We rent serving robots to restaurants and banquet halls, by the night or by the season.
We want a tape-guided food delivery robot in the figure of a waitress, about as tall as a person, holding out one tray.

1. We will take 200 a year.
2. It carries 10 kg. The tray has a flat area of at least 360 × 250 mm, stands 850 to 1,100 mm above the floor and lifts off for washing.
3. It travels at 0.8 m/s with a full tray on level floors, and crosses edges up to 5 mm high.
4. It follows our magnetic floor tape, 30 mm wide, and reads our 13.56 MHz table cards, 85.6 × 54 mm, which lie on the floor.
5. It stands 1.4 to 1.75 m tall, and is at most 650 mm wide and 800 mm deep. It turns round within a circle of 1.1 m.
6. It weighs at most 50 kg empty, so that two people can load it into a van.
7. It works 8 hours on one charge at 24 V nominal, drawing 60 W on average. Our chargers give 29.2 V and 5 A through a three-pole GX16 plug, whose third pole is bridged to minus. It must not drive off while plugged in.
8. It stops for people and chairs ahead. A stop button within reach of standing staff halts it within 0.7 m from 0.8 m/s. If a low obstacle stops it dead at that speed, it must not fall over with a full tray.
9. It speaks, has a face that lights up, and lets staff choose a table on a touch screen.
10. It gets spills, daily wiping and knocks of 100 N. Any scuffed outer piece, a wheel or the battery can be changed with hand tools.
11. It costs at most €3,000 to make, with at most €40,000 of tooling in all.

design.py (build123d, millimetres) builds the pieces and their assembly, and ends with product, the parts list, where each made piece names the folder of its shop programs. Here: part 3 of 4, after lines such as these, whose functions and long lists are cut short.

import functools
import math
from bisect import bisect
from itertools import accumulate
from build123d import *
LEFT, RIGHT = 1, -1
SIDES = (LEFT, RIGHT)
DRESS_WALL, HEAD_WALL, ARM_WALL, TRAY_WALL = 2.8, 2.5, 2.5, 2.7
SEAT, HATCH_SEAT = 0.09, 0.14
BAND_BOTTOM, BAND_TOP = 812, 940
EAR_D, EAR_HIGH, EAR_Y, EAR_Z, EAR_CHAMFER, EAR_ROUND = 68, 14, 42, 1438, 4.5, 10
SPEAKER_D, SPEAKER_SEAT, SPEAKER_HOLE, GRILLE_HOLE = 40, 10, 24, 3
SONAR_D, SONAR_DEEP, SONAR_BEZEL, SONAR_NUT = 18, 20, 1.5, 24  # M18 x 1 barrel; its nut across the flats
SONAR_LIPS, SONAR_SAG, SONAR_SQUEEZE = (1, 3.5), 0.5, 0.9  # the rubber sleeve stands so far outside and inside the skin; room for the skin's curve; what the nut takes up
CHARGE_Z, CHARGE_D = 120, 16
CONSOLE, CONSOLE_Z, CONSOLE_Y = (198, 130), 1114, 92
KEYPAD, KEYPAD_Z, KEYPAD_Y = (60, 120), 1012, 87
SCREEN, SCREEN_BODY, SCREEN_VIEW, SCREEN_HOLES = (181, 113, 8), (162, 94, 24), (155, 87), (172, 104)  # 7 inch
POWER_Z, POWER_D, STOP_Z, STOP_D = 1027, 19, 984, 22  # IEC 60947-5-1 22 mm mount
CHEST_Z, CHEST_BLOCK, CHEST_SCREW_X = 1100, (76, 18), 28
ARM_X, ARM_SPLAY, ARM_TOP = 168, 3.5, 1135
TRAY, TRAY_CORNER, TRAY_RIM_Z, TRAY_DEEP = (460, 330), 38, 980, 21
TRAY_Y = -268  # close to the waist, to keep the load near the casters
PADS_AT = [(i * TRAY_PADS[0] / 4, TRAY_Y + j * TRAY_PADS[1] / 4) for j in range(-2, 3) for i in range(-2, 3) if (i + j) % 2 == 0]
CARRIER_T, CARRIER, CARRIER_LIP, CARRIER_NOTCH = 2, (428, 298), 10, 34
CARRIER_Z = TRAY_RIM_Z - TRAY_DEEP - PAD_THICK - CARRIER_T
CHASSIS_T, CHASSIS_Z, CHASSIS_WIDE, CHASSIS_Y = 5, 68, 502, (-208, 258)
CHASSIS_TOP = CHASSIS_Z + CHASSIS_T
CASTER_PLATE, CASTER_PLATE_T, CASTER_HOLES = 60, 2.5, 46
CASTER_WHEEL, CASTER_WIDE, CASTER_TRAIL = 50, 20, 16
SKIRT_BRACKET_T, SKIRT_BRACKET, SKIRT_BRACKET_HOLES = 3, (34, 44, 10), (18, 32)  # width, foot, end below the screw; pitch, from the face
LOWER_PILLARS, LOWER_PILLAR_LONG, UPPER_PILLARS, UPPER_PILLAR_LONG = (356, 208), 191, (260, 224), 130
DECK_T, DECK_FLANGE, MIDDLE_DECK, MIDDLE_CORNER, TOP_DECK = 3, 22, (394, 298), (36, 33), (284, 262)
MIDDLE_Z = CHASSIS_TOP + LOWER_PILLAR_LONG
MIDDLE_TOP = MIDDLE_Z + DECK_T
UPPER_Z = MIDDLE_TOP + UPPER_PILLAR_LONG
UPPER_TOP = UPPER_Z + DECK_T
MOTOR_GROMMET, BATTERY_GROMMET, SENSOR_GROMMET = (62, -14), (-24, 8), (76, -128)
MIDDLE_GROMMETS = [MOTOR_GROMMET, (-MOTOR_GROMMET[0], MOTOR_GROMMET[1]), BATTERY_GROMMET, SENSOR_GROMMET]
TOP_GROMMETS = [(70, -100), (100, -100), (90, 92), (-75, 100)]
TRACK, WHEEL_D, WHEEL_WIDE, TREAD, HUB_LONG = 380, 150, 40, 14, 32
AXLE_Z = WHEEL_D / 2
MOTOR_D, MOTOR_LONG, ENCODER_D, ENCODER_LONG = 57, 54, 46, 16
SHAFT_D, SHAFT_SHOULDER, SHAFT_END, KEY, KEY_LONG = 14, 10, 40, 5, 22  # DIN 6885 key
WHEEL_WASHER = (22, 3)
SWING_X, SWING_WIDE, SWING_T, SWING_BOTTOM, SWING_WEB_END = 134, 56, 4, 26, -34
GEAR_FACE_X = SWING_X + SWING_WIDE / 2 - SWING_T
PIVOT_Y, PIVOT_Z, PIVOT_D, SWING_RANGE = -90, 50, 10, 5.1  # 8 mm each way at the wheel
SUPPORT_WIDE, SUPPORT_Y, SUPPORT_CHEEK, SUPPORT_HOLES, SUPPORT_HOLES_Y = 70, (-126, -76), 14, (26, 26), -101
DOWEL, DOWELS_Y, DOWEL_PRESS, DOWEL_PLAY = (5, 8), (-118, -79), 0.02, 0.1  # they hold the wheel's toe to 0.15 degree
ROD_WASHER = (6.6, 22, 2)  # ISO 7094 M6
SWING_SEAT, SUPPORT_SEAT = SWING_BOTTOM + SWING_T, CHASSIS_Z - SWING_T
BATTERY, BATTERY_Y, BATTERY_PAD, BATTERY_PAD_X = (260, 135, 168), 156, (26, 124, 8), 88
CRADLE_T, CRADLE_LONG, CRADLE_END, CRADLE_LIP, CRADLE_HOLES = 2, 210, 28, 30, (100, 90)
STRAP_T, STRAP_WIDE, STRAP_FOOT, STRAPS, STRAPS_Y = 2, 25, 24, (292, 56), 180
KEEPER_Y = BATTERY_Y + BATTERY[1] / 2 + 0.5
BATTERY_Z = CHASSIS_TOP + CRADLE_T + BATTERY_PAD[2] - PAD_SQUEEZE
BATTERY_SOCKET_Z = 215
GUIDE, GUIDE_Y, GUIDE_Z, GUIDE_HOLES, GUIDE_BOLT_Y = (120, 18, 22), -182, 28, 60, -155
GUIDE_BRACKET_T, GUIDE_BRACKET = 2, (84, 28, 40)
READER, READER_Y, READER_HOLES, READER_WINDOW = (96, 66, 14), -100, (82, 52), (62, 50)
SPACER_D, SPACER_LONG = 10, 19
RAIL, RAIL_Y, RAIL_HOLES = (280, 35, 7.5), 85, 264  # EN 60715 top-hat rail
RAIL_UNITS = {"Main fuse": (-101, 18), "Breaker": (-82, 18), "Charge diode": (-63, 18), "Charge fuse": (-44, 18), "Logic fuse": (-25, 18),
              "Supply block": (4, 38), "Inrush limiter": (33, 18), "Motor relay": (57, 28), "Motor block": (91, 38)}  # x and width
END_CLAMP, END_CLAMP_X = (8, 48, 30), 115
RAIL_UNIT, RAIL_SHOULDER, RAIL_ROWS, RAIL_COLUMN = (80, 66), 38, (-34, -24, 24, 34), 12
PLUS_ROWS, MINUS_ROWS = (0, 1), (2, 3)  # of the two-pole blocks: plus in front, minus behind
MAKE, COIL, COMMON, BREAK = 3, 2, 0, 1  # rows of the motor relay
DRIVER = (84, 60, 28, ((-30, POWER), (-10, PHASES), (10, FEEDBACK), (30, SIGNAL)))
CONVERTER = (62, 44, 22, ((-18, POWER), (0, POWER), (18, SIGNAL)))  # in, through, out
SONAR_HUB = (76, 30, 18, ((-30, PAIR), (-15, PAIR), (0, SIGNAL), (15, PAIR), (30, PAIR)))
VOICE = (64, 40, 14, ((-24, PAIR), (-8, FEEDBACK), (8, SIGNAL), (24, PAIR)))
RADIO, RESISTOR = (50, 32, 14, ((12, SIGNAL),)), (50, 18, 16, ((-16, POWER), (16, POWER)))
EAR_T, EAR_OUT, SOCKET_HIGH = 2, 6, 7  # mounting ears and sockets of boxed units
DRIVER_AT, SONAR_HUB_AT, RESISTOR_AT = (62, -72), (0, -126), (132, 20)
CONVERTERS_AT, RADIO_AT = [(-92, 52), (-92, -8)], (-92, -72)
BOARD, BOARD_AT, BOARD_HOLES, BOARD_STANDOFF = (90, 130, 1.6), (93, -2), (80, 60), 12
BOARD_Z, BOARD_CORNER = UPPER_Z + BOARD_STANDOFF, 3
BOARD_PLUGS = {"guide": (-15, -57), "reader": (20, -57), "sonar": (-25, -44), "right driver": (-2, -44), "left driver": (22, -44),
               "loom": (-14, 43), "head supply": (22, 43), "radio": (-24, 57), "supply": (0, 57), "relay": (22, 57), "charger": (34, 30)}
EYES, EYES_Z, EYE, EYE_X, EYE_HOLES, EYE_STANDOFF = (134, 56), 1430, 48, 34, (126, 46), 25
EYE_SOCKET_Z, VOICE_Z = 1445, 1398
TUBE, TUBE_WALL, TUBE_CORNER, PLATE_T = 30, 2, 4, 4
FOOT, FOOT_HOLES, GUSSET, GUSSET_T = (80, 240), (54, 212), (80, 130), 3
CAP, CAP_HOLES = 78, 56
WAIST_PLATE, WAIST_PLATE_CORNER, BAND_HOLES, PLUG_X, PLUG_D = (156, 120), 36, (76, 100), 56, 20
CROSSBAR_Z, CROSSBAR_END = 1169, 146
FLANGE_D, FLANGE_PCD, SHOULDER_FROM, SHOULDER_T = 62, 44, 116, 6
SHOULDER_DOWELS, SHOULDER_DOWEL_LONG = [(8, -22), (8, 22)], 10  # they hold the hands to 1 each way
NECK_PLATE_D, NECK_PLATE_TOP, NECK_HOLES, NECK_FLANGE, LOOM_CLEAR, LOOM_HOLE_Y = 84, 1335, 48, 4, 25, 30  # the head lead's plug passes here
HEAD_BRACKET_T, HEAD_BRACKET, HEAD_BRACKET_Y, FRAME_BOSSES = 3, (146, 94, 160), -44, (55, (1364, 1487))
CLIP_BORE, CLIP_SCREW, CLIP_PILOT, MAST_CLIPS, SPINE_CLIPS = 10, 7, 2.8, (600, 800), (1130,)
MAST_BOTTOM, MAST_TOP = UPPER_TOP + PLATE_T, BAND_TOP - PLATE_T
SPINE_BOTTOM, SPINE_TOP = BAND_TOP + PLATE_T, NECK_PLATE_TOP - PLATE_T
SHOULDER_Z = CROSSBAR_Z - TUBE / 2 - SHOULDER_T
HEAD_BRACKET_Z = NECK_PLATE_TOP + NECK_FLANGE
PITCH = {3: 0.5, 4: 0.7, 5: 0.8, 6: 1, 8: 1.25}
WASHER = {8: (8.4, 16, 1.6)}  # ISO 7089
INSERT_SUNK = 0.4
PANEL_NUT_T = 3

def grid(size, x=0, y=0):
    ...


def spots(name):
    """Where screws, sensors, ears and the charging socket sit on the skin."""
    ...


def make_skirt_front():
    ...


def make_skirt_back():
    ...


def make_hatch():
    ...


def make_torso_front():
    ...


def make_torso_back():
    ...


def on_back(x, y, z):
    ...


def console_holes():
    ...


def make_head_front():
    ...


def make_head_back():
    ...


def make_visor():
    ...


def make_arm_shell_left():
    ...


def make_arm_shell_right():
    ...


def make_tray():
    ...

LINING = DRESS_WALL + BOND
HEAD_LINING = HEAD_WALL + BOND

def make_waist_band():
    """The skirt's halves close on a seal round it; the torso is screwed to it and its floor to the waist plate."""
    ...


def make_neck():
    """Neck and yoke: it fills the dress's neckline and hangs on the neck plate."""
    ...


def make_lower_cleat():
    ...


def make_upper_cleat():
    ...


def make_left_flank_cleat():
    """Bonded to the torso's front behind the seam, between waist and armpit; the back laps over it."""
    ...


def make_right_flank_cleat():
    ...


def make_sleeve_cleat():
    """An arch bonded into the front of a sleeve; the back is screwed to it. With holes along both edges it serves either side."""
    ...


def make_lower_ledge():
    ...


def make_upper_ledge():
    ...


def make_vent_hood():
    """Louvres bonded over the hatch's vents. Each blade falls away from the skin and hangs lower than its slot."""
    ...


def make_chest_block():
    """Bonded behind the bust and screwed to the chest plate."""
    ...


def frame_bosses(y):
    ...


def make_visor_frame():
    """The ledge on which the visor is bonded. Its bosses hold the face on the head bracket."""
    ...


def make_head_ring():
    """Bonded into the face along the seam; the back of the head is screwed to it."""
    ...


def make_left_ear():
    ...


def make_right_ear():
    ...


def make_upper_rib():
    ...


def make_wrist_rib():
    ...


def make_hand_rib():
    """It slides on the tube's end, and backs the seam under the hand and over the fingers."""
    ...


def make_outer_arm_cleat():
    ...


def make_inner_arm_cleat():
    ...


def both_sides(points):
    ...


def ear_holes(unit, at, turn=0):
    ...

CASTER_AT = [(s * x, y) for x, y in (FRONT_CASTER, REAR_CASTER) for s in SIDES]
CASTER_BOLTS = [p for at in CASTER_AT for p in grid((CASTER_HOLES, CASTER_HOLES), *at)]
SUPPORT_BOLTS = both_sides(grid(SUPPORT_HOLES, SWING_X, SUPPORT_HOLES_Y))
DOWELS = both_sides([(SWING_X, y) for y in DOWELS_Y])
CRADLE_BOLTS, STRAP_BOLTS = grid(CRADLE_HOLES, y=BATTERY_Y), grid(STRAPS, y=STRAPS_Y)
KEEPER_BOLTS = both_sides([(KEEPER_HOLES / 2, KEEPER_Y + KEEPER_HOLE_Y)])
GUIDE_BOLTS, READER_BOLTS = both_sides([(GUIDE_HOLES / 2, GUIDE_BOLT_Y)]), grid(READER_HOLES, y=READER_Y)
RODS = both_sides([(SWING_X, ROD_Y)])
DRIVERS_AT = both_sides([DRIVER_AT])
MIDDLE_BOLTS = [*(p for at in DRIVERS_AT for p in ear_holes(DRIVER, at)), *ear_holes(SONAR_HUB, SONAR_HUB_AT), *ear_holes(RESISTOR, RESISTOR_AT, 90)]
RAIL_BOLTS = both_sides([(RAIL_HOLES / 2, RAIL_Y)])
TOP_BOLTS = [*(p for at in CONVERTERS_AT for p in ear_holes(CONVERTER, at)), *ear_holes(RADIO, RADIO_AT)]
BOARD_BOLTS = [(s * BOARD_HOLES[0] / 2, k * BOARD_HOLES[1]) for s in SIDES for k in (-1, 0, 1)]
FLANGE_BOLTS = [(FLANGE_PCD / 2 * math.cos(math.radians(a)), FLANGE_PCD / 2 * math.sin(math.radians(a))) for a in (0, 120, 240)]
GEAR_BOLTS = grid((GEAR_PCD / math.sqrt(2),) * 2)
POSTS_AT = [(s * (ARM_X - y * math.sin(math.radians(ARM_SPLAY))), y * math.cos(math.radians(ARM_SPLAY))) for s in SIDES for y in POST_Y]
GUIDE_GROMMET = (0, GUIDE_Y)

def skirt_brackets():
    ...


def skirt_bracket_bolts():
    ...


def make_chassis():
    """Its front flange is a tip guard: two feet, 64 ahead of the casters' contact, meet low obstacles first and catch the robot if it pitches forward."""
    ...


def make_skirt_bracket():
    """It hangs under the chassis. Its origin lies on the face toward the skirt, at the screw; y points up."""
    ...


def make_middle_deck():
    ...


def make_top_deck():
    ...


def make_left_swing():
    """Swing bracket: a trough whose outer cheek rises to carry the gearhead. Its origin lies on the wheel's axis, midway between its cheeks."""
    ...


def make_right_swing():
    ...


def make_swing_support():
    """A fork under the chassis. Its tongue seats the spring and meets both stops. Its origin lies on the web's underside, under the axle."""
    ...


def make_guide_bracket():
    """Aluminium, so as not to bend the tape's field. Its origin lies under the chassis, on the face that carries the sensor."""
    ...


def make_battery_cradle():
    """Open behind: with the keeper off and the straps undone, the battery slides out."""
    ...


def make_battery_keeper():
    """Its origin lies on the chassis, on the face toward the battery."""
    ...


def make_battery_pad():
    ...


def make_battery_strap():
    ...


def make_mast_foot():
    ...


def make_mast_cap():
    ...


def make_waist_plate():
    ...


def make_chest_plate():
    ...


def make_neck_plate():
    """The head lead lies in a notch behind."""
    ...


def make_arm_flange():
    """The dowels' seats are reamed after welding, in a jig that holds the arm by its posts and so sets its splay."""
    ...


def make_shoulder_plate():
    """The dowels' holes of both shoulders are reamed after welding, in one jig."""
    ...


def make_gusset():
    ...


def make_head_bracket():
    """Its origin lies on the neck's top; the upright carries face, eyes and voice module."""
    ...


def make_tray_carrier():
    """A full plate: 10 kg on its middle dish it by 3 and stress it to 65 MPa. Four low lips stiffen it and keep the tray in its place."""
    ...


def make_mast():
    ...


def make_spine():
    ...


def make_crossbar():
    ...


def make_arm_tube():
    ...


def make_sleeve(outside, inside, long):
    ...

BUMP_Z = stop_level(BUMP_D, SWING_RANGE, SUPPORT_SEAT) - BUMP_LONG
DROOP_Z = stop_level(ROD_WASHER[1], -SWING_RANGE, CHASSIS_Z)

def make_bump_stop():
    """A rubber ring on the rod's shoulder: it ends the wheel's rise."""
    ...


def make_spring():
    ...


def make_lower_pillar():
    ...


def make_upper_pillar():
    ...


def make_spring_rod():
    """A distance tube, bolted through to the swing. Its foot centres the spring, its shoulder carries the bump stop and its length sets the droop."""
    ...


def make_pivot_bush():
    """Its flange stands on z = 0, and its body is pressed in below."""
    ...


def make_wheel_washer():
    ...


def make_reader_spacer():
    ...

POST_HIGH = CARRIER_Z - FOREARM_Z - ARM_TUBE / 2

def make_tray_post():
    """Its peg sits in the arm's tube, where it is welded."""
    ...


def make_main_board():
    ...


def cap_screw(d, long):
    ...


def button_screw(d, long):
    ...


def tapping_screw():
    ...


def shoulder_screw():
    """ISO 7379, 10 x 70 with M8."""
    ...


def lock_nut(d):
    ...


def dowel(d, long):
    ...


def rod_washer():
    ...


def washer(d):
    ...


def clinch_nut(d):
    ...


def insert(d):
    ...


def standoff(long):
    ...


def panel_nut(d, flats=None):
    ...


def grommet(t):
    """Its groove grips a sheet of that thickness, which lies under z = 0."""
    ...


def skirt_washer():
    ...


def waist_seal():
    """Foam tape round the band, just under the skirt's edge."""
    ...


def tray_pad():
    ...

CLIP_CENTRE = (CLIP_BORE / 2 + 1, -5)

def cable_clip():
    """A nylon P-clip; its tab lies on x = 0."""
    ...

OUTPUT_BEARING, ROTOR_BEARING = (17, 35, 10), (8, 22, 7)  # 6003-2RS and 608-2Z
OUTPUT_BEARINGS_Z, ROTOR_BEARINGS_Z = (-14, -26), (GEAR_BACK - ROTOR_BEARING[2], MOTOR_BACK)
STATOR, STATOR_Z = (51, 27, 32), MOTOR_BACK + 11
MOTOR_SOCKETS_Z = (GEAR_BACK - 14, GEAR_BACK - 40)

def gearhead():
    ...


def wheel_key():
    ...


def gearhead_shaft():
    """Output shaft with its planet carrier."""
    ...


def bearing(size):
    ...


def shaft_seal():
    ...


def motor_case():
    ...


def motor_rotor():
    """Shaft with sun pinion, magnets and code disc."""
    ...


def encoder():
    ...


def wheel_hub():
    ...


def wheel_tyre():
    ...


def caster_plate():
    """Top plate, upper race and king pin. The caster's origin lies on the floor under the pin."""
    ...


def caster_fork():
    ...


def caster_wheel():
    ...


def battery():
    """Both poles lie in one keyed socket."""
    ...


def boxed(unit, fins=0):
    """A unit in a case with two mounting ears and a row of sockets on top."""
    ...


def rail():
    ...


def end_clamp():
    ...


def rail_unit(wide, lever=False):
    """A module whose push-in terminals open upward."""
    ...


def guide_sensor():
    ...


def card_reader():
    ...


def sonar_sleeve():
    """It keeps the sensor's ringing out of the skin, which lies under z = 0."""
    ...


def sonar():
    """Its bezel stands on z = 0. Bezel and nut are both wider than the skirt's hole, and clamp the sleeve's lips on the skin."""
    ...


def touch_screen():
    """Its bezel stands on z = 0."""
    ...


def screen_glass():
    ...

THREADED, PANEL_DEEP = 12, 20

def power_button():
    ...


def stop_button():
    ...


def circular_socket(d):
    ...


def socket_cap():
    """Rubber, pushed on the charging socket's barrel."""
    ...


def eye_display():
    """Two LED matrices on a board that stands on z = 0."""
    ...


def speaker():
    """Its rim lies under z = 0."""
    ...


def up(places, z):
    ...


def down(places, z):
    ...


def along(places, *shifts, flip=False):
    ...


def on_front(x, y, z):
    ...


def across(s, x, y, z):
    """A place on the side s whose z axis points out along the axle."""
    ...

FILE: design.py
def layout():
    """The places of every piece, by its name."""
    here, half_turn = [Pos(0, 0, 0)], [Rot(0, 0, 0), Rot(0, 0, 180)]
    drives = [across(s, GEAR_FACE_X, 0, AXLE_Z) for s in SIDES]
    pivots = [across(s, SWING_X, PIVOT_Y, PIVOT_Z) for s in SIDES]
    shoulders = [Pos(s * ARM_X, 0, 0) * Rot(0, 0, 90 - s * 90) for s in SIDES]
    arms = [Pos(s * ARM_X, 0, 0) * Rot(0, 0, s * ARM_SPLAY) for s in SIDES]
    clips = [Pos(TUBE / 2, 0, z) for z in MAST_CLIPS] + [Rot(0, 0, 90) * Pos(TUBE / 2, 0, z) for z in SPINE_CLIPS]
    board_bolts = [(BOARD_AT[0] + x, BOARD_AT[1] + y) for x, y in BOARD_BOLTS]
    eye_y, upright_back = HEAD_BRACKET_Y + HEAD_BRACKET_T - EYE_STANDOFF, HEAD_BRACKET_Y + HEAD_BRACKET_T
    guide_back, voice_bolts = GUIDE_Y + GUIDE[1] / 2, ear_holes(VOICE, (0, VOICE_Z))
    power, stop, plug = [on_back(0, KEYPAD_Y, POWER_Z)], [on_back(0, KEYPAD_Y, STOP_Z)], [Pos(PLUG_X, 0, SPINE_BOTTOM)]
    sunk, torso_spots = lambda name, wall: along(spots(name), -wall - INSERT_SUNK), ("belly", "loin", "nape", "sleeve")
    at = {name: here for name in (
        "Skirt front", "Skirt back", "Hatch", "Vent hood", "Lower ledge", "Upper ledge", "Waist band", "Waist seal", "Torso front", "Torso back", "Chest block", "Neck",
        "Left flank cleat", "Right flank cleat", "Head front", "Head back", "Visor", "Visor frame", "Head ring")}
    at |= {name: half_turn for name in ("Lower cleat", "Upper cleat", "Sleeve cleat")}
    at |= {name: arms for name in ("Arm tube", "Arm shell left", "Arm shell right", "Upper rib", "Wrist rib", "Hand rib", "Outer arm cleat", "Inner arm cleat")}
    at |= {name: drives for name in ("Gearhead", "Gearhead shaft", "Shaft seal", "Motor case", "Motor rotor", "Encoder", "Wheel key", "Wheel hub", "Tyre")}
    at |= {name: up(CASTER_AT, 0) for name in ("Caster plate", "Caster fork")}
    at |= {name: [Pos(x, RAIL_Y, MIDDLE_TOP + RAIL[2])] for name, (x, _) in RAIL_UNITS.items()}
    return at | {
        "Chassis": [Pos(0, 0, CHASSIS_Z)],
        "Caster wheel": [Pos(x, y + CASTER_TRAIL, CASTER_WHEEL / 2) * Rot(0, 90, 0) for x, y in CASTER_AT],
        "Caster nut": up(CASTER_BOLTS, CHASSIS_TOP), "Caster screw": down(CASTER_BOLTS, CHASSIS_Z - CASTER_PLATE_T),
        "Guide bracket": [Pos(0, guide_back, CHASSIS_Z)], "Guide sensor": [Pos(0, GUIDE_Y, GUIDE_Z)],
        "Guide screw": [on_back(s * GUIDE_HOLES / 2, guide_back + GUIDE_BRACKET_T, GUIDE_Z + GUIDE[2] / 2) for s in SIDES],
        "Guide nut": up(GUIDE_BOLTS, CHASSIS_TOP), "Guide bracket screw": down(GUIDE_BOLTS, CHASSIS_Z - GUIDE_BRACKET_T),
        "Card reader": [Pos(0, READER_Y, CHASSIS_Z - SPACER_LONG)], "Reader spacer": down(READER_BOLTS, CHASSIS_Z), "Reader screw": up(READER_BOLTS, CHASSIS_TOP),
        "Chassis grommet": up([GUIDE_GROMMET], CHASSIS_TOP),
        "Swing support": up(both_sides([(SWING_X, 0)]), SUPPORT_SEAT), "Support dowel": up(DOWELS, SUPPORT_SEAT),
        "Support nut": down(SUPPORT_BOLTS, SUPPORT_SEAT), "Support screw": up(SUPPORT_BOLTS, CHASSIS_TOP),
        "Left swing": [Pos(SWING_X, 0, AXLE_Z)], "Right swing": [Pos(-SWING_X, 0, AXLE_Z)],
        "Pivot bush": [pivot * Rot(turn, 0, 0) * Pos(0, 0, SWING_WIDE / 2) for pivot in pivots for turn in (0, 180)],
        "Pivot screw": along(pivots, SUPPORT_WIDE / 2), "Pivot washer": along(pivots, -SUPPORT_WIDE / 2, flip=True),
        "Pivot nut": along(pivots, -SUPPORT_WIDE / 2 - WASHER[8][2], flip=True),
        "Output bearing": along(drives, *OUTPUT_BEARINGS_Z), "Rotor bearing": along(drives, *ROTOR_BEARINGS_Z), "Motor stator": along(drives, STATOR_Z),
        "Gearhead screw": [drive * Pos(x, y, SWING_T) for drive in drives for x, y in GEAR_BOLTS],
        "Wheel washer": along(drives, SHAFT_SHOULDER + HUB_LONG), "Wheel screw": along(drives, SHAFT_SHOULDER + HUB_LONG + WHEEL_WASHER[1]),
        "Spring": up(RODS, SWING_SEAT), "Spring rod": up(RODS, SWING_SEAT), "Bump stop": up(RODS, BUMP_Z), "Rod screw": down(RODS, SWING_BOTTOM),
        "Rod washer": up(RODS, DROOP_Z), "Droop nut": up(RODS, DROOP_Z + ROD_WASHER[2]),
        "Battery cradle": [Pos(0, BATTERY_Y, CHASSIS_TOP)], "Battery pad": up(both_sides([(BATTERY_PAD_X, BATTERY_Y)]), CHASSIS_TOP + CRADLE_T),
        "Battery": [Pos(0, BATTERY_Y, BATTERY_Z)], "Battery strap": [Pos(0, STRAPS_Y + s * STRAPS[1] / 2, CHASSIS_TOP) for s in SIDES],
        "Battery keeper": [Pos(0, KEEPER_Y, CHASSIS_TOP)], "Battery nut": down(CRADLE_BOLTS + STRAP_BOLTS + KEEPER_BOLTS, CHASSIS_Z),
        "Cradle screw": up(CRADLE_BOLTS, CHASSIS_TOP + CRADLE_T), "Strap screw": up(STRAP_BOLTS, CHASSIS_TOP + STRAP_T), "Keeper screw": up(KEEPER_BOLTS, CHASSIS_TOP + CRADLE_T),
        "Lower pillar": up(grid(LOWER_PILLARS), CHASSIS_TOP), "Upper pillar": up(grid(UPPER_PILLARS), MIDDLE_TOP),
        "Pillar screw": down(grid(LOWER_PILLARS), CHASSIS_Z) + up(grid(LOWER_PILLARS), MIDDLE_TOP) + down(grid(UPPER_PILLARS), MIDDLE_Z) + up(grid(UPPER_PILLARS), UPPER_TOP),
        "Middle deck": [Pos(0, 0, MIDDLE_Z)], "Middle deck nut": down(MIDDLE_BOLTS + RAIL_BOLTS, MIDDLE_Z), "Middle deck screw": up(MIDDLE_BOLTS, MIDDLE_TOP + EAR_T),
        "Middle grommet": up(MIDDLE_GROMMETS, MIDDLE_TOP), "Rail": [Pos(0, RAIL_Y, MIDDLE_TOP)], "Rail screw": up(RAIL_BOLTS, MIDDLE_TOP + 1),
        "End clamp": up(both_sides([(END_CLAMP_X, RAIL_Y)]), MIDDLE_TOP + RAIL[2]),
        "Motor driver": [place * turn for place, turn in zip(up(DRIVERS_AT, MIDDLE_TOP), half_turn)],  # on both, the supply socket lies inboard
        "Sonar hub": up([SONAR_HUB_AT], MIDDLE_TOP), "Brake resistor": [Pos(*RESISTOR_AT, MIDDLE_TOP) * Rot(0, 0, 90)],
        "Top deck": [Pos(0, 0, UPPER_Z)], "Top deck nut": down(TOP_BOLTS, UPPER_Z), "Top deck screw": up(TOP_BOLTS, UPPER_TOP + EAR_T), "Top grommet": up(TOP_GROMMETS, UPPER_TOP),
        "Converter 12 V": up(CONVERTERS_AT[:1], UPPER_TOP), "Converter 5 V": up(CONVERTERS_AT[1:], UPPER_TOP), "Radio module": up([RADIO_AT], UPPER_TOP),
        "Main board": up([BOARD_AT], BOARD_Z), "Board standoff": up(board_bolts, UPPER_Z), "Board screw": up(board_bolts, BOARD_Z + BOARD[2]),
        "Mast foot": [Pos(0, 0, UPPER_TOP)], "Mast": [Pos(0, 0, MAST_BOTTOM)], "Mast cap": [Pos(0, 0, MAST_TOP)],
        "Gusset": [turn * Plane.YZ.location * Pos(TUBE / 2, MAST_BOTTOM, -GUSSET_T / 2) for turn in half_turn],
        "Foot screw": up(grid(FOOT_HOLES), MAST_BOTTOM), "Foot nut": down(grid(FOOT_HOLES), UPPER_Z),
        "Cap nut": down(grid((CAP_HOLES, CAP_HOLES)), MAST_TOP), "Cap screw": up(grid((CAP_HOLES, CAP_HOLES)), SPINE_BOTTOM),
        "Cable clip": clips, "Clip screw": [clip * Pos(2, CLIP_SCREW, 0) * Rot(0, 90, 0) for clip in clips],
        "Waist plate": [Pos(0, 0, BAND_TOP)], "Spine": [Pos(0, 0, SPINE_BOTTOM) * Rot(0, 0, 90)], "Neck plate": [Pos(0, 0, SPINE_TOP)],
        "Crossbar": [across(s, TUBE / 2, 0, CROSSBAR_Z) for s in SIDES], "Shoulder plate": along(shoulders, SHOULDER_Z), "Chest plate": [on_front(0, -TUBE / 2, CHEST_Z)],
        "Waist plug": plug, "Waist plug nut": along(plug, -PLATE_T, flip=True),
        "Band insert": up(grid(BAND_HOLES), BAND_TOP), "Band screw": up(grid(BAND_HOLES), SPINE_BOTTOM),
        "Skirt bracket": skirt_brackets(), "Bracket nut": up(skirt_bracket_bolts(), CHASSIS_TOP), "Bracket screw": down(skirt_bracket_bolts(), CHASSIS_Z - SKIRT_BRACKET_T),
        "Skirt washer": skirt_brackets(), "Skirt nut": along(skirt_brackets(), -SKIRT_BRACKET_T, flip=True), "Skirt screw": along(spots("hem"), SEAT),
        "Seam insert": sunk("seam", LINING), "Seam screw": along(spots("seam"), SEAT),
        "Sonar sleeve": spots("sonar"), "Sonar": along(spots("sonar"), SONAR_LIPS[0]),
        "Sonar nut": along(spots("sonar"), SONAR_SQUEEZE - DRESS_WALL - SONAR_LIPS[1], flip=True),
        "Charging socket": spots("charge"), "Socket cap": spots("charge"), "Charging socket nut": along(spots("charge"), -DRESS_WALL - 0.06, flip=True),
        "Hatch insert": sunk("hatch", LINING), "Hatch screw": along(spots("hatch"), HATCH_SEAT),
        "Arm flange": along(shoulders, SHOULDER_Z - SHOULDER_T), "Tray post": up(POSTS_AT, CARRIER_Z - POST_HIGH),
        "Shoulder nut": [place * p for place in shoulders for p in down(FLANGE_BOLTS, SHOULDER_Z - SHOULDER_T)],
        "Shoulder dowel": [place * p for place in shoulders for p in up(SHOULDER_DOWELS, SHOULDER_Z - SHOULDER_T)],
        "Shoulder screw": [place * p for place in shoulders for p in up(FLANGE_BOLTS, SHOULDER_Z + SHOULDER_T)],
        "Tray carrier": [Pos(0, TRAY_Y, CARRIER_Z)], "Carrier screw": up(POSTS_AT, CARRIER_Z + CARRIER_T),
        "Tray pad": down(PADS_AT, CARRIER_Z + CARRIER_T), "Tray": [Pos(0, TRAY_Y, TRAY_RIM_Z)],
        "Chest insert": [on_back(s * CHEST_SCREW_X, -TUBE / 2 - PLATE_T, CHEST_Z) for s in SIDES], "Chest screw": [on_back(s * CHEST_SCREW_X, -TUBE / 2, CHEST_Z) for s in SIDES],
        "Torso insert": [place for name in torso_spots for place in sunk(name, LINING)], "Torso screw": [place for name in torso_spots for place in along(spots(name), SEAT)],
        "Touch screen": [on_back(0, CONSOLE_Y, CONSOLE_Z)], "Screen glass": [on_back(0, CONSOLE_Y, CONSOLE_Z)], "Screen screw": along(console_holes()[0][0], -DRESS_WALL, flip=True),
        "Power button": power, "Power button nut": along(power, -DRESS_WALL, flip=True), "Stop button": stop, "Stop button nut": along(stop, -DRESS_WALL, flip=True),
        "Head bracket": [Pos(0, 0, HEAD_BRACKET_Z)], "Neck screw": up(grid((NECK_HOLES, NECK_HOLES)), HEAD_BRACKET_Z + HEAD_BRACKET_T),
        "Loom bush": [Pos(0, LOOM_HOLE_Y, HEAD_BRACKET_Z + HEAD_BRACKET_T)],
        "Eye standoff": [on_front(x, upright_back, z) for x, z in grid(EYE_HOLES, y=EYES_Z)], "Eye display": [on_front(0, eye_y, EYES_Z)],
        "Eye screw": [on_front(x, eye_y - BOARD[2], z) for x, z in grid(EYE_HOLES, y=EYES_Z)],
        "Voice module": [on_back(0, upright_back, VOICE_Z)], "Voice nut": [on_front(x, HEAD_BRACKET_Y, z) for x, z in voice_bolts],
        "Voice screw": [on_back(x, upright_back + EAR_T, z) for x, z in voice_bolts],
        "Face insert": frame_bosses(HEAD_BRACKET_Y), "Face screw": frame_bosses(upright_back),
        "Visor insert": sunk("visor", HEAD_LINING), "Visor screw": along(spots("visor"), SEAT), "Head insert": sunk("head", HEAD_LINING), "Head screw": along(spots("head"), SEAT),
        "Left ear": spots("ear")[:1], "Right ear": spots("ear")[1:], "Speaker": along(spots("ear"), SPEAKER_SEAT)}


# ================================================================ Lists for the product

def copy(name, *numbers):
    """Names of the copies with these numbers, or of all."""
    return [f"{name}-{k}" for k in numbers or range(1, len(at[name]) + 1)]


def put(name, *numbers, way=None, travel=40):
    """Steps that bring in these copies, each along its own z axis unless a way is given."""
    steps = {}
    for one in copy(name, *numbers):
        own = at[name][int(one.rpartition("-")[2]) - 1].z_axis.direction
        steps.setdefault(way or tuple(round(v, 5) + 0 for v in own), []).append(one)
    return [{"put": names, "from": list(w), "travel": travel} for w, names in steps.items()]


def group(name, first, *steps, way, travel):
    return [{"group": name, "steps": [{"put": [first]}, *(step for some in steps for step in some)]}, {"put": ["@" + name], "from": list(way), "travel": travel}]


def together(names, way, travel):
    return [{"put": names, "from": list(way), "travel": travel}]


def joined(name, others, how):
    """Each copy of a piece with one copy, or with the copy in the same place of a list."""
    return [[one, other, how] for one, other in zip(copy(name), [others] * len(at[name]) if isinstance(others, str) else others)]


def lead(d, colour, *corners, ends_on="frame"):
    """A cable from corner to corner, bent as gently as the legs between them allow."""
    points = [Vector(p) for p in corners]
    ways = [(b - a).normalized() for a, b in zip(points, points[1:])]
    needs = [0, *(math.tan(math.radians(a.get_angle(b)) / 2) for a, b in zip(ways, ways[1:])), 0]
    radii = [min(8 * d, 0.98 * (b - a).length / (m + n + 1e-9)) for a, b, m, n in zip(points, points[1:], needs, needs[1:])]
    path = [(points[0], ways[0])]
    for k in range(1, len(points) - 1):
        back = min(radii[k - 1], radii[k]) * needs[k]
        path += [(points[k] - ways[k - 1] * back, ways[k - 1]), (points[k] + ways[k] * back, ways[k])]
    path.append((points[-1], ways[-1]))
    path = [here for here, after in zip(path, path[1:] + [None]) if after is None or (after[0] - here[0]).length > d or here is path[0]]
    return {"d": d, "finish": colour + " plastic", "through": [[ends_on if k == len(path) - 1 else "frame", list(p), list(w)] for k, (p, w) in enumerate(path)]}


def over(d, colour, start, end, level):
    """A lead that rises from one terminal and drops into another."""
    return lead(d, colour, start, (*start[:2], level), (*end[:2], level), end)


def terminal(name, row, column=0):
    return RAIL_UNITS[name][0] + column * RAIL_COLUMN, RAIL_Y + RAIL_ROWS[row], MIDDLE_TOP + RAIL[2] + RAIL_SHOULDER - 7


def plus(block, row, column):
    return terminal(block, PLUS_ROWS[row], column)


def minus(block, row, column):
    return terminal(block, MINUS_ROWS[row], column)


def port(name, unit, k, number=1, out=0, pole=0):
    """A unit's socket; with pole 1 or -1, its plus or minus pin."""
    return tuple((at[name][number - 1] * Pos(unit[3][k][0] + 2.5 * pole, 0, unit[2] + 1.5 + out)).position)


def plug(name):
    return BOARD_AT[0] + BOARD_PLUGS[name][0], BOARD_AT[1] + BOARD_PLUGS[name][1], BOARD_Z + BOARD[2] + 0.5


def behind(place, deep):
    return tuple((place * Pos(0, 0, -deep)).position)


def to_board(name, hole, dx, dy, rise):
    """The corners from under the top deck, through one of its grommets, to a plug of the main board."""
    x, y = TOP_GROMMETS[hole][0] + dx, TOP_GROMMETS[hole][1] + dy
    return (x, y, UPPER_Z - 20), (x, y, BOARD_Z + rise), (*plug(name)[:2], BOARD_Z + rise), plug(name)

def power_wiring():
    """Battery, charging and the two branches, core by core: red on plus, black on minus."""
    low, mid, high, top = (MIDDLE_TOP + rise for rise in (66, 82, 92, 102))
    front, (gx, gy), charge = BATTERY_Y - BATTERY[1] / 2 - 1.5, BATTERY_GROMMET, spots("charge")[0]
    from_battery = lambda x, end: [(x, front, BATTERY_SOCKET_Z), (x, gy, BATTERY_SOCKET_Z), (x, gy, high), (*end[:2], high), end]
    drop = lambda end, z: [(end[0], 160, MIDDLE_TOP + 25), (end[0], 160, z), (*end[:2], z), end]

    def from_socket(k):  # with a bight behind the battery, which lets the skirt's back come off
        y, shift = KEEPER_Y + 9, Vector(k, k, k) * 2.5
        bight = [(0, y, CHARGE_Z), (100, y, CHARGE_Z), (100, y, 200), (-30, y, 200), (-30, y, MIDDLE_Z - 2)]
        return [Vector(behind(charge, PANEL_DEEP - 3.5)) + Vector(k, 0, k) * 2, *(Vector(p) + shift for p in bight)]

    def to_converter(start, pole, z):
        (x, y), end, over_deck = TOP_GROMMETS[3], port("Converter 12 V", CONVERTER, 0, pole=pole), UPPER_TOP + 60
        return [start, (*start[:2], z), (x + 2.5 * pole, y - 2 * pole, z), (x + 2.5 * pole, y - 2 * pole, over_deck - 2 * pole), (*end[:2], over_deck - 2 * pole), end]

    coil = terminal("Motor relay", COIL)
    cables = [
        lead(3.4, "red", *from_battery(gx - 2.5, terminal("Main fuse", 0))),
        over(3.4, "red", terminal("Main fuse", 2), terminal("Breaker", 3), low),
        over(3.4, "red", terminal("Breaker", 1), plus("Supply block", 1, 0), mid),
        lead(3.4, "black", *from_battery(gx + 2.5, minus("Supply block", 0, 0))),
        lead(2.4, "red", *from_socket(-1), *drop(terminal("Charge diode", 0), mid + 5)),
        over(2.4, "red", terminal("Charge diode", 2), terminal("Charge fuse", 2), low),
        over(2.4, "red", terminal("Charge fuse", 0), plus("Supply block", 0, -1), low),
        lead(2.4, "black", *from_socket(0), *drop(minus("Supply block", 1, -1), low)),
        lead(2, "grey", *from_socket(1), (40, 160, MIDDLE_TOP + 25), (112, 140, mid), *to_board("charger", 2, 4, 4, 56)),
        over(2.4, "red", plus("Supply block", 1, -1), terminal("Logic fuse", 1), low),
        lead(2.4, "red", *to_converter(terminal("Logic fuse", 2), 1, high)),
        lead(2.4, "black", *to_converter(minus("Supply block", 0, -1), -1, top)),
        over(3.4, "red", plus("Supply block", 0, 0), terminal("Inrush limiter", 0), low),
        over(3.4, "red", terminal("Inrush limiter", 3), terminal("Motor relay", MAKE), low),
        over(3.4, "red", terminal("Motor relay", COMMON), plus("Motor block", 0, -1), low),
        over(3.4, "black", minus("Supply block", 1, 1), minus("Motor block", 1, -1), mid),
        over(3, "red", terminal("Motor relay", BREAK), port("Brake resistor", RESISTOR, 0), mid - 6),
        over(3, "black", port("Brake resistor", RESISTOR, 1), minus("Motor block", 0, 1), mid + 6),
        lead(3, "grey", coil, (*coil[:2], high), *to_board("relay", 2, -2, 0, 36))]
    for k, column, z in ((1, 0, mid), (2, -1, high)):
        cables += [over(3, "red", plus("Motor block", 0, column + 1), port("Motor driver", DRIVER, 0, k, pole=1), z),
                   over(3, "black", minus("Motor block", 0, column), port("Motor driver", DRIVER, 0, k, pole=-1), z + 6)]
    return cables


def wiring():
    low, (sx, sy) = MIDDLE_TOP + 72, SENSOR_GROMMET
    cables = [*power_wiring(), over(4.5, "grey", port("Converter 12 V", CONVERTER, 1), port("Converter 5 V", CONVERTER, 0), UPPER_TOP + 52)]
    for name, unit, k, end, y, rise in (("Converter 12 V", CONVERTER, 2, "supply", 108, 50), ("Converter 5 V", CONVERTER, 2, "head supply", 100, 70), ("Radio module", RADIO, 0, "radio", 90, 90)):
        start, z = port(name, unit, k), UPPER_TOP + rise  # these pass behind the mast's gusset
        cables.append(lead(4, "grey", start, (*start[:2], z), (-30, y, z), (30, y, z), (*plug(end)[:2], z), plug(end)))
    for k, (s, side) in enumerate(zip(SIDES, ("left", "right")), 1):
        phases, halls, control = (port("Motor driver", DRIVER, j, k) for j in (1, 2, 3))
        cables.append(lead(4, "grey", control, (*control[:2], low), *to_board(side + " driver", 2 - k, 4 * s, 3, 52)))
        for d, colour, start, z, dx, bow in ((6.5, "orange", phases, MOTOR_SOCKETS_Z[1], -3.5, 52), (4.5, "grey", halls, MOTOR_SOCKETS_Z[0], 4, 60)):
            x, hole, top = s * (GEAR_FACE_X + z), (s * (MOTOR_GROMMET[0] + dx), MOTOR_GROMMET[1]), AXLE_Z + MOTOR_D / 2 + 0.6
            cables.append(lead(d, colour, start, (*start[:2], low - 6), (*hole, low - 6), (*hole, MIDDLE_Z - 24), (x, -bow, 190), (x, 0, top + 34), (x, 0, top), ends_on=side + " swing"))
    guide, reader, hub = (0, GUIDE_Y, GUIDE_Z + GUIDE[2] + 1.5), (0, READER_Y, CHASSIS_Z - SPACER_LONG + 1.5), port("Sonar hub", SONAR_HUB, 2)
    cables += [
        lead(5, "grey", guide, (*guide[:2], 115), (sx - 3.5, sy, 200), (sx - 3.5, sy, low), *to_board("guide", 0, 3.5, -1, 36)),
        lead(4, "grey", reader, (*reader[:2], 130), (sx + 3.5, sy + 20, 195), (sx + 3.5, sy, 235), (sx + 3.5, sy, low), *to_board("reader", 1, -3, -2, 36)),
        lead(4, "grey", hub, (*hub[:2], low), *to_board("sonar", 0, -2, -4, 66))]
    # These hang in bights over the chassis, and are plugged in with the skirt's front held 260 off its seat
    for place, k in zip(at["Sonar"], (0, 1, 3, 4)):
        start, s = port("Sonar hub", SONAR_HUB, k), LEFT if k > 2 else RIGHT
        bight = [(100, -163, 240), (108, -172, 95), (150, -145, 95)] if k in (0, 4) else [(28, -168, 240), (42, -185, 95), (80, -170, 95)]
        cables.append(lead(3, "black", start, (*start[:2], low - 24), (start[0] * 1.3, -165, low - 24), *((s * x, y, z) for x, y, z in bight),
                           behind(place, SONAR_DEEP + 22), behind(place, SONAR_DEEP - 2.5)))
    (clip_x, clip_y), top = (TUBE / 2 + CLIP_CENTRE[0], CLIP_CENTRE[1]), SPINE_BOTTOM + 1.5
    screen = (at["Touch screen"][0] * Pos(50, 0, -SCREEN_BODY[2] - 1.5)).position
    cables += [
        lead(9, "black", plug("loom"), (*plug("loom")[:2], 490), (clip_x, clip_y, 565), (clip_x, clip_y, 835), (PLUG_X, 0, 890), behind(at["Waist plug"][0], PANEL_DEEP - 3.5)),
        lead(6, "black", (PLUG_X + 2, -4, top), (PLUG_X + 2, -4, 1020), (36, 24, 1060), (-clip_y, clip_x, 1095), (-clip_y, clip_x, 1200), (0, LOOM_HOLE_Y, 1270),
             (0, LOOM_HOLE_Y, VOICE_Z), port("Voice module", VOICE, 2, out=25), port("Voice module", VOICE, 2)),
        lead(3, "grey", port("Voice module", VOICE, 1), port("Voice module", VOICE, 1, out=24), (0, 0, EYE_SOCKET_Z), behind(at["Eye display"][0] * Pos(0, EYE_SOCKET_Z - EYES_Z), 1.5))]
    # These three hang in free bights behind the spine, and are plugged in with the torso's back held 200 off its seat
    cables.append(lead(4.5, "grey", (PLUG_X + 4, 3, top), (PLUG_X + 4, 3, 1020), (15, 26, 1020), (-75, 26, 1020), (-75, 40, screen.Z), (screen.X, 40, screen.Z), screen))
    for name, z, dy, y, bight in (("Power button", POWER_Z, 4, 46, (-45, 1088)), ("Stop button", STOP_Z, -1, 38, (-58, 1062))):
        cables.append(lead(3.5, "grey", (PLUG_X - 4, dy, top), (PLUG_X - 4, dy, 975), (PLUG_X + 10, y, 1005), (PLUG_X + 10, y, bight[1]), (bight[0], y, bight[1]), (bight[0], y, z), (0, y, z),
                           behind(at[name][0], PANEL_DEEP - 3.5)))
    # The speakers' leads lie in bights in the back of the head, and are plugged in with that held 200 off its seat
    for place, k, s in zip(at["Speaker"], (3, 0), SIDES):
        start = port("Voice module", VOICE, k)
        way = start, (start[0], 95, VOICE_Z), (s * 48, 95, EAR_Z), (s * 48, -5, EAR_Z), (s * 74, -5, EAR_Z), behind(place, 40), behind(place, 15.2)
        cables += [lead(1.6, colour, *((x, y, z + dz) for x, y, z in way)) for colour, dz in (("red", 2), ("black", -2))]
    return cables


if __name__ == "__main__":
    at = layout()
    assembly = Compound(children=[
        *at["Chassis"] * make_chassis(),  # Chassis
        *at["Middle deck"] * make_middle_deck(),  # Middle deck
        *at["Top deck"] * make_top_deck(),  # Top deck
        *at["Lower pillar"] * make_lower_pillar(),  # Lower pillar
        *at["Upper pillar"] * make_upper_pillar(),  # Upper pillar
        *at["Swing support"] * make_swing_support(),  # Swing support
        *at["Left swing"] * make_left_swing(),  # Left swing
        *at["Right swing"] * make_right_swing(),  # Right swing
        *at["Pivot bush"] * make_pivot_bush(),  # Pivot bush
        *at["Spring"] * make_spring(),  # Spring
        *at["Spring rod"] * make_spring_rod(),  # Spring rod
        *at["Bump stop"] * make_bump_stop(),  # Bump stop
        *at["Wheel washer"] * make_wheel_washer(),  # Wheel washer
        *at["Guide bracket"] * make_guide_bracket(),  # Guide bracket
        *at["Reader spacer"] * make_reader_spacer(),  # Reader spacer
        *at["Battery cradle"] * make_battery_cradle(),  # Battery cradle
        *at["Battery keeper"] * make_battery_keeper(),  # Battery keeper
        *at["Battery pad"] * make_battery_pad(),  # Battery pad
        *at["Battery strap"] * make_battery_strap(),  # Battery strap
        *at["Main board"] * make_main_board(),  # Main board
        *at["Mast foot"] * make_mast_foot(),  # Mast foot
        *at["Mast"] * make_mast(),  # Mast
        *at["Gusset"] * make_gusset(),  # Gusset
        *at["Mast cap"] * make_mast_cap(),  # Mast cap
        *at["Waist plate"] * make_waist_plate(),  # Waist plate
        *at["Spine"] * make_spine(),  # Spine
        *at["Crossbar"] * make_crossbar(),  # Crossbar
        *at["Shoulder plate"] * make_shoulder_plate(),  # Shoulder plate
        *at["Chest plate"] * make_chest_plate(),  # Chest plate
        *at["Neck plate"] * make_neck_plate(),  # Neck plate
        *at["Head bracket"] * make_head_bracket(),  # Head bracket
        *at["Arm tube"] * make_arm_tube(),  # Arm tube
        *at["Arm flange"] * make_arm_flange(),  # Arm flange
        *at["Tray post"] * make_tray_post(),  # Tray post
        *at["Upper rib"] * make_upper_rib(),  # Upper rib
        *at["Wrist rib"] * make_wrist_rib(),  # Wrist rib
        *at["Hand rib"] * make_hand_rib(),  # Hand rib
        *at["Outer arm cleat"] * make_outer_arm_cleat(),  # Outer arm cleat
        *at["Inner arm cleat"] * make_inner_arm_cleat(),  # Inner arm cleat
        *at["Arm shell left"] * make_arm_shell_left(),  # Arm shell left
        *at["Arm shell right"] * make_arm_shell_right(),  # Arm shell right
        *at["Tray carrier"] * make_tray_carrier(),  # Tray carrier
        *at["Tray"] * make_tray(),  # Tray
        *at["Skirt front"] * make_skirt_front(),  # Skirt front
        *at["Skirt back"] * make_skirt_back(),  # Skirt back
        *at["Hatch"] * make_hatch(),  # Hatch
        *at["Vent hood"] * make_vent_hood(),  # Vent hood
        *at["Skirt bracket"] * make_skirt_bracket(),  # Skirt bracket
        *at["Lower cleat"] * make_lower_cleat(),  # Lower cleat
        *at["Upper cleat"] * make_upper_cleat(),  # Upper cleat
        *at["Lower ledge"] * make_lower_ledge(),  # Lower ledge
        *at["Upper ledge"] * make_upper_ledge(),  # Upper ledge
        *at["Waist band"] * make_waist_band(),  # Waist band
        *at["Torso front"] * make_torso_front(),  # Torso front
        *at["Torso back"] * make_torso_back(),  # Torso back
        *at["Chest block"] * make_chest_block(),  # Chest block
        *at["Left flank cleat"] * make_left_flank_cleat(),  # Left flank cleat
        *at["Right flank cleat"] * make_right_flank_cleat(),  # Right flank cleat
        *at["Sleeve cleat"] * make_sleeve_cleat(),  # Sleeve cleat
        *at["Neck"] * make_neck(),  # Neck
        *at["Head front"] * make_head_front(),  # Head front
        *at["Head back"] * make_head_back(),  # Head back
        *at["Visor"] * make_visor(),  # Visor
        *at["Visor frame"] * make_visor_frame(),  # Visor frame
        *at["Head ring"] * make_head_ring(),  # Head ring
        *at["Left ear"] * make_left_ear(),  # Left ear
        *at["Right ear"] * make_right_ear(),  # Right ear
        *at["Gearhead"] * gearhead(),  # Gearhead
        *at["Gearhead shaft"] * gearhead_shaft(),  # Gearhead shaft
        *at["Output bearing"] * bearing(OUTPUT_BEARING),  # Output bearing
        *at["Shaft seal"] * shaft_seal(),  # Shaft seal
        *at["Motor case"] * motor_case(),  # Motor case
        *at["Motor stator"] * make_sleeve(*STATOR),  # Motor stator
        *at["Motor rotor"] * motor_rotor(),  # Motor rotor
        *at["Rotor bearing"] * bearing(ROTOR_BEARING),  # Rotor bearing
        *at["Encoder"] * encoder(),  # Encoder
        *at["Wheel key"] * wheel_key(),  # Wheel key
        *at["Wheel hub"] * wheel_hub(),  # Wheel hub
        *at["Tyre"] * wheel_tyre(),  # Tyre
        *at["Pivot screw"] * shoulder_screw(),  # Pivot screw
        *at["Caster plate"] * caster_plate(),  # Caster plate
        *at["Caster fork"] * caster_fork(),  # Caster fork
        *at["Caster wheel"] * caster_wheel(),  # Caster wheel
        *at["Battery"] * battery(),  # Battery
        *at["Guide sensor"] * guide_sensor(),  # Guide sensor
        *at["Card reader"] * card_reader(),  # Card reader
        *at["Motor driver"] * boxed(DRIVER, fins=5),  # Motor driver
        *at["Sonar hub"] * boxed(SONAR_HUB),  # Sonar hub
        *at["Brake resistor"] * boxed(RESISTOR),  # Brake resistor
        *at["Rail"] * rail(),  # Rail
        *at["Main fuse"] * rail_unit(RAIL_UNITS["Main fuse"][1]),  # Main fuse
        *at["Breaker"] * rail_unit(RAIL_UNITS["Breaker"][1], lever=True),  # Breaker
        *at["Charge fuse"] * rail_unit(RAIL_UNITS["Charge fuse"][1]),  # Charge fuse
        *at["Charge diode"] * rail_unit(RAIL_UNITS["Charge diode"][1]),  # Charge diode
        *at["Logic fuse"] * rail_unit(RAIL_UNITS["Logic fuse"][1]),  # Logic fuse
        *at["Supply block"] * rail_unit(RAIL_UNITS["Supply block"][1]),  # Supply block
        *at["Inrush limiter"] * rail_unit(RAIL_UNITS["Inrush limiter"][1]),  # Inrush limiter
        *at["Motor relay"] * rail_unit(RAIL_UNITS["Motor relay"][1]),  # Motor relay
        *at["Motor block"] * rail_unit(RAIL_UNITS["Motor block"][1]),  # Motor block
        *at["Converter 12 V"] * boxed(CONVERTER, fins=3),  # Converter 12 V
        *at["Converter 5 V"] * boxed(CONVERTER, fins=3),  # Converter 5 V
        *at["Radio module"] * boxed(RADIO),  # Radio module
        *at["Voice module"] * boxed(VOICE),  # Voice module
        *at["Sonar sleeve"] * sonar_sleeve(),  # Sonar sleeve
        *at["Sonar"] * sonar(),  # Sonar
        *at["Sonar nut"] * panel_nut(SONAR_D, SONAR_NUT),  # Sonar nut
        *at["Touch screen"] * touch_screen(),  # Touch screen
        *at["Screen glass"] * screen_glass(),  # Screen glass
        *at["Eye display"] * eye_display(),  # Eye display
        *at["Speaker"] * speaker(),  # Speaker
        *at["Power button"] * power_button(),  # Power button
        *at["Power button nut"] * panel_nut(POWER_D),  # Power button nut
        *at["Stop button"] * stop_button(),  # Stop button
        *at["Stop button nut"] * panel_nut(STOP_D),  # Stop button nut
        *at["Charging socket"] * circular_socket(CHARGE_D),  # Charging socket
        *at["Charging socket nut"] * panel_nut(CHARGE_D),  # Charging socket nut
        *at["Socket cap"] * socket_cap(),  # Socket cap
        *at["Waist plug"] * circular_socket(PLUG_D),  # Waist plug
        *at["Waist plug nut"] * panel_nut(PLUG_D),  # Waist plug nut
        *at["End clamp"] * end_clamp(),  # End clamp
        *at["Chassis grommet"] * grommet(CHASSIS_T),  # Chassis grommet
        *at["Middle grommet"] * grommet(DECK_T),  # Middle grommet
        *at["Top grommet"] * grommet(DECK_T),  # Top grommet
        *at["Cable clip"] * cable_clip(),  # Cable clip
        *at["Loom bush"] * grommet(HEAD_BRACKET_T),  # Loom bush
        *at["Waist seal"] * waist_seal(),  # Waist seal
        *at["Skirt washer"] * skirt_washer(),  # Skirt washer
        *at["Support dowel"] * dowel(*DOWEL),  # Support dowel
        *at["Shoulder dowel"] * dowel(DOWEL[0], SHOULDER_DOWEL_LONG),  # Shoulder dowel
        *at["Pillar screw"] * cap_screw(8, 20),  # Pillar screw
        *at["Foot screw"] * cap_screw(8, 20),  # Foot screw
        *at["Shoulder screw"] * cap_screw(6, 16),  # Shoulder screw
        *at["Cap screw"] * cap_screw(6, 14),  # Cap screw
        *at["Support screw"] * cap_screw(6, 14),  # Support screw
        *at["Gearhead screw"] * cap_screw(5, 12),  # Gearhead screw
        *at["Wheel screw"] * cap_screw(5, 16),  # Wheel screw
        *at["Reader screw"] * cap_screw(4, 30),  # Reader screw
        *at["Neck screw"] * cap_screw(4, 12),  # Neck screw
        *at["Band screw"] * cap_screw(4, 10),  # Band screw
        *at["Chest screw"] * cap_screw(4, 10),  # Chest screw
        *at["Guide bracket screw"] * cap_screw(4, 10),  # Guide bracket screw
        *at["Face screw"] * cap_screw(4, 10),  # Face screw
        *at["Guide screw"] * cap_screw(4, 8),  # Guide screw
        *at["Middle deck screw"] * cap_screw(4, 8),  # Middle deck screw
        *at["Top deck screw"] * cap_screw(4, 8),  # Top deck screw
        *at["Rail screw"] * cap_screw(4, 8),  # Rail screw
        *at["Voice screw"] * cap_screw(4, 8),  # Voice screw
        *at["Caster screw"] * button_screw(6, 12),  # Caster screw
        *at["Rod screw"] * button_screw(6, 60),  # Rod screw
        *at["Skirt screw"] * button_screw(5, 12),  # Skirt screw
        *at["Bracket screw"] * button_screw(5, 12),  # Bracket screw
        *at["Cradle screw"] * button_screw(5, 10),  # Cradle screw
        *at["Strap screw"] * button_screw(5, 10),  # Strap screw
        *at["Keeper screw"] * button_screw(5, 10),  # Keeper screw
        *at["Carrier screw"] * button_screw(5, 10),  # Carrier screw
        *at["Hatch screw"] * button_screw(4, 10),  # Hatch screw
        *at["Seam screw"] * button_screw(4, 10),  # Seam screw
        *at["Torso screw"] * button_screw(4, 10),  # Torso screw
        *at["Screen screw"] * button_screw(3, 8),  # Screen screw
        *at["Visor screw"] * button_screw(3, 8),  # Visor screw
        *at["Head screw"] * button_screw(3, 8),  # Head screw
        *at["Board screw"] * button_screw(3, 6),  # Board screw
        *at["Eye screw"] * button_screw(3, 6),  # Eye screw
        *at["Clip screw"] * tapping_screw(),  # Clip screw
        *at["Pivot nut"] * lock_nut(8),  # Pivot nut
        *at["Foot nut"] * lock_nut(8),  # Foot nut
        *at["Droop nut"] * lock_nut(6),  # Droop nut
        *at["Pivot washer"] * washer(8),  # Pivot washer
        *at["Rod washer"] * rod_washer(),  # Rod washer
        *at["Caster nut"] * clinch_nut(6),  # Caster nut
        *at["Support nut"] * clinch_nut(6),  # Support nut
        *at["Cap nut"] * clinch_nut(6),  # Cap nut
        *at["Shoulder nut"] * clinch_nut(6),  # Shoulder nut
        *at["Battery nut"] * clinch_nut(5),  # Battery nut
        *at["Bracket nut"] * clinch_nut(5),  # Bracket nut
        *at["Skirt nut"] * clinch_nut(5),  # Skirt nut
        *at["Guide nut"] * clinch_nut(4),  # Guide nut
        *at["Middle deck nut"] * clinch_nut(4),  # Middle deck nut
        *at["Top deck nut"] * clinch_nut(4),  # Top deck nut
        *at["Voice nut"] * clinch_nut(4),  # Voice nut
        *at["Board standoff"] * standoff(BOARD_STANDOFF),  # Board standoff
        *at["Eye standoff"] * standoff(EYE_STANDOFF),  # Eye standoff
        *at["Band insert"] * insert(4),  # Band insert
        *at["Torso insert"] * insert(4),  # Torso insert
        *at["Hatch insert"] * insert(4),  # Hatch insert
        *at["Seam insert"] * insert(4),  # Seam insert
        *at["Chest insert"] * insert(4),  # Chest insert
        *at["Face insert"] * insert(4),  # Face insert
        *at["Visor insert"] * insert(3),  # Visor insert
        *at["Head insert"] * insert(3),  # Head insert
        *at["Tray pad"] * tray_pad(),  # Tray pad
    ])

    ABOVE, BELOW, AHEAD, ASTERN = (0, 0, 1), (0, 0, -1), (0, -1, 0), (0, 1, 0)
    STEEL, STRONG_STEEL, SHEET_ALU, TURNING_STEEL = "mild steel S235", "structural steel S355", "aluminium 5052-H32", "free-cutting steel 11SMnPb30"
    YELLOW, WHITE, FRAME = "#e2c70f paint", "#f2f2ec paint", "dark grey paint"
    GEARMOTOR = "planetary gearbox 25:1 with brushless motor 24 V 60 W 3000 rpm, Hall sensors and 500-line encoder"
    WHEEL, CASTER, PANEL = "drive wheel 150 x 40, rubber on aluminium, bore 14 with keyway", "swivel castor 50 mm, polyurethane, 40 kg", "touch panel 7 inch 12 V 4 W"
    STATOR_PARTS = ("Gearhead", "Shaft seal", "Motor case", "Motor stator", "Encoder")
    STRUT_PARTS = ("Spring rod", "Rod screw", "Bump stop", "Rod washer", "Droop nut")

    def made(material, finish, *names):
        return {name: {"folder": name.lower().replace(" ", "_"), "material": material, "finish": finish} for name in names}

    def standard(size, *names):
        return {name: {"bought": size} for name in names}

    def bought(name, what, material, finish, grams, *threads):
        return {name: {"bought": what, "material": material, "finish": finish, "grams": grams} | ({"threads": list(threads)} if threads else {})}

    def thread(d, start, end, male=False, pitch=None):
        return {"male": male, "d": d, "pitch": pitch or PITCH[d], "from": list(start), "to": list(end)}

    def panel_part(name, what, d, material, finish, grams):
        return (bought(name, what, material, finish, grams, thread(d, (0, 0, 0), (0, 0, -THREADED), True, 1))
                | bought(name + " nut", f"panel nut M{d} x 1", "brass C360", "nickel", 4, thread(d, (0, 0, 0), (0, 0, PANEL_NUT_T), pitch=1)))

    def drive_steps(k, s, swing):
        """Each drive is built on the bench, where its droop nut draws the spring in and keeps it captive. It goes under the chassis as a unit."""
        pair, four, out, inward = (2 * k - 1, 2 * k), range(4 * k - 3, 4 * k + 1), (s, 0, 0), (-s, 0, 0)
        motor = [f"{name}-{k}" for name in (*STATOR_PARTS, "Gearhead shaft", "Motor rotor")] + copy("Output bearing", *pair) + copy("Rotor bearing", *pair)
        return [*group(f"drive {k}", swing, put("Pivot bush", *pair, travel=15), put("Rod screw", k, travel=70), put("Spring rod", k, travel=70), put("Bump stop", k), put("Spring", k, travel=70),
                       group(f"support {k}", f"Swing support-{k}", put("Support nut", *four), put("Support dowel", *pair, travel=15), way=ABOVE, travel=70),
                       put("Pivot screw", k, travel=100), put("Pivot washer", k, travel=20), put("Pivot nut", k, travel=20), put("Rod washer", k), put("Droop nut", k),
                       together(motor, inward, 120), put("Gearhead screw", *four), put("Wheel key", k, way=ABOVE, travel=10),
                       together([f"Wheel hub-{k}", f"Tyre-{k}"], out, 50), put("Wheel washer", k), put("Wheel screw", k), way=BELOW, travel=150),
                *put("Support screw", *four)]

    def arm_steps(k, s):
        three = range(3 * k - 2, 3 * k + 1)
        sideways = lambda way: tuple(at["Arm tube"][k - 1].x_axis.direction * way)
        return [*group(f"arm {k}", f"Arm tube-{k}", put("Arm flange", k), put("Tray post", 2 * k - 1, 2 * k), put("Shoulder nut", *three, travel=15),
                       put("Shoulder dowel", 2 * k - 1, 2 * k, travel=15), put("Upper rib", k, way=sideways(-1), travel=50), put("Wrist rib", k, way=sideways(-1), travel=50),
                       put("Hand rib", k, way=tuple(-at["Arm tube"][k - 1].y_axis.direction), travel=170),
                       group(f"arm shell {k}", f"Arm shell left-{k}", put("Outer arm cleat", k, way=sideways(-1)), put("Inner arm cleat", k, way=sideways(-1)), way=sideways(1), travel=70),
                       put("Arm shell right", k, way=sideways(-1), travel=70), way=BELOW, travel=60),
                *put("Shoulder screw", *three)]

    def drive_bodies(k, side):
        return {f"{side} swing": [f"{side.title()} swing-1", *(f"{name}-{k}" for name in (*STATOR_PARTS, *STRUT_PARTS)), *copy("Gearhead screw", *range(4 * k - 3, 4 * k + 1)),
                                  *(one for name in ("Pivot bush", "Output bearing", "Rotor bearing") for one in copy(name, 2 * k - 1, 2 * k))],
                f"{side} wheel": [f"{name}-{k}" for name in ("Gearhead shaft", "Wheel key", "Wheel hub", "Tyre", "Wheel washer", "Wheel screw")],
                f"{side} rotor": [f"Motor rotor-{k}"]}

    DRIVES = [(1, LEFT, "left"), (2, RIGHT, "right")]
    CLEATS = copy("Lower cleat") + copy("Upper cleat")
    SWINGS = ["Left swing-1", "Right swing-1"]

    product = {
        "name": "Tape-guided waitress robot",
        "yearly": 200,
        "pieces": {
            **made("ABS", YELLOW, "Skirt front", "Skirt back", "Hatch", "Torso front", "Torso back"),
            **made("ABS", WHITE, "Head front", "Head back", "Arm shell left", "Arm shell right"),
            **made("PETG", WHITE, "Waist band", "Neck", "Left ear", "Right ear"),
            **made("PETG", YELLOW, "Vent hood"),
            **made("acrylic", "#0c1214 plastic", "Visor"),  # smoked
            **made("PP", "#7a5a2e plastic", "Tray"),
            **made("PETG", "light grey plastic", "Lower cleat", "Upper cleat", "Left flank cleat", "Right flank cleat", "Sleeve cleat", "Lower ledge", "Upper ledge",
                   "Chest block", "Head ring", "Upper rib", "Wrist rib", "Hand rib", "Outer arm cleat", "Inner arm cleat"),
            **made("PETG", "black plastic", "Visor frame"),
            **made(STEEL, FRAME, "Chassis", "Left swing", "Right swing", "Swing support", "Battery cradle", "Battery keeper", "Battery strap", "Mast", "Mast foot", "Mast cap", "Gusset", "Spine", "Crossbar",
                   "Waist plate", "Chest plate", "Neck plate", "Tray post", "Skirt bracket"),
            **made(STRONG_STEEL, FRAME, "Shoulder plate", "Arm tube", "Arm flange"),
            **made(SHEET_ALU, "aluminium", "Middle deck", "Top deck", "Guide bracket", "Head bracket"),
            **made(SHEET_ALU, FRAME, "Tray carrier"),
            **made("aluminium 6061-T6", "aluminium", "Lower pillar", "Upper pillar"),
            **made(TURNING_STEEL, "zinc steel", "Spring rod", "Wheel washer"),
            **made("phosphor bronze", "bronze", "Pivot bush"),
            **made("acetal (POM)", "white plastic", "Reader spacer"),
            **made("rubber NR", "black rubber", "Bump stop"),
            **made("foam", "black rubber", "Battery pad"),  # closed-cell EPDM
            **made("spring steel", "blackened steel", "Spring"),
            **made("FR4", "green plastic", "Main board"),
            **bought("Gearhead", GEARMOTOR, "steel", "aluminium", 560, *(thread(5, (x, y, 0), (x, y, -12)) for x, y in GEAR_BOLTS)),
            **bought("Gearhead shaft", GEARMOTOR, "steel", "steel", 320, thread(5, (0, 0, SHAFT_END), (0, 0, SHAFT_END - 14))),
            **bought("Output bearing", GEARMOTOR, "steel", "steel", 39), **bought("Rotor bearing", GEARMOTOR, "steel", "steel", 12),
            **bought("Shaft seal", GEARMOTOR, "rubber NBR", "black rubber", 4), **bought("Motor case", GEARMOTOR, "aluminium", "black paint", 140),
            **bought("Motor stator", GEARMOTOR, "steel", "copper", 330), **bought("Motor rotor", GEARMOTOR, "steel", "steel", 150),
            **bought("Encoder", GEARMOTOR, "ABS", "black plastic", 30),
            **bought("Wheel hub", WHEEL, "aluminium", "aluminium", 310), **bought("Tyre", WHEEL, "rubber", "black rubber", 280),
            **bought("Wheel key", "parallel key DIN 6885 A 5 x 5 x 22", "steel", "steel", 4),
            **bought("Pivot screw", "shoulder screw ISO 7379 10 x 70 M8", "steel", "blackened steel", 58, thread(8, (0, 0, -SUPPORT_WIDE), (0, 0, -SUPPORT_WIDE - 13), True)),
            **bought("Caster plate", CASTER, "steel", "zinc steel", 105), **bought("Caster fork", CASTER, "steel", "zinc steel", 95), **bought("Caster wheel", CASTER, "TPU", "grey plastic", 45),
            **bought("Battery", "LiFePO4 battery pack 25.6 V 40 Ah with protection board and thermistor", "ABS", "#24407a plastic", 9000),
            **bought("Motor driver", "brushless motor driver 24 V 10 A with encoder and enable inputs", "aluminium", "black paint", 190),
            **{name: piece for one, amps in (("Main fuse", 20), ("Charge fuse", 6), ("Logic fuse", 3))
               for name, piece in bought(one, f"rail fuse holder with {amps} A 32 V fuse", "PA6", "light grey plastic", 60).items()},
            **bought("Breaker", "DC circuit breaker 16 A 60 V, rail mount", "PA6", "white plastic", 110), **bought("End clamp", "snap-on end clamp for a 35 mm rail", "PA6", "grey plastic", 8),
            **bought("Motor relay", "changeover relay 30 A 30 V DC, 12 V coil, rail mount", "PA6", "black plastic", 95),
            **bought("Supply block", "two-pole terminal block 40 A, rail mount", "PA6", "grey plastic", 85), **bought("Motor block", "two-pole terminal block 40 A, rail mount", "PA6", "grey plastic", 85),
            **bought("Charge diode", "Schottky blocking diode module 10 A 60 V, rail mount", "PA6", "grey plastic", 45),
            **bought("Inrush limiter", "inrush current limiter, NTC 1 ohm 20 A, rail mount", "PA6", "grey plastic", 50),
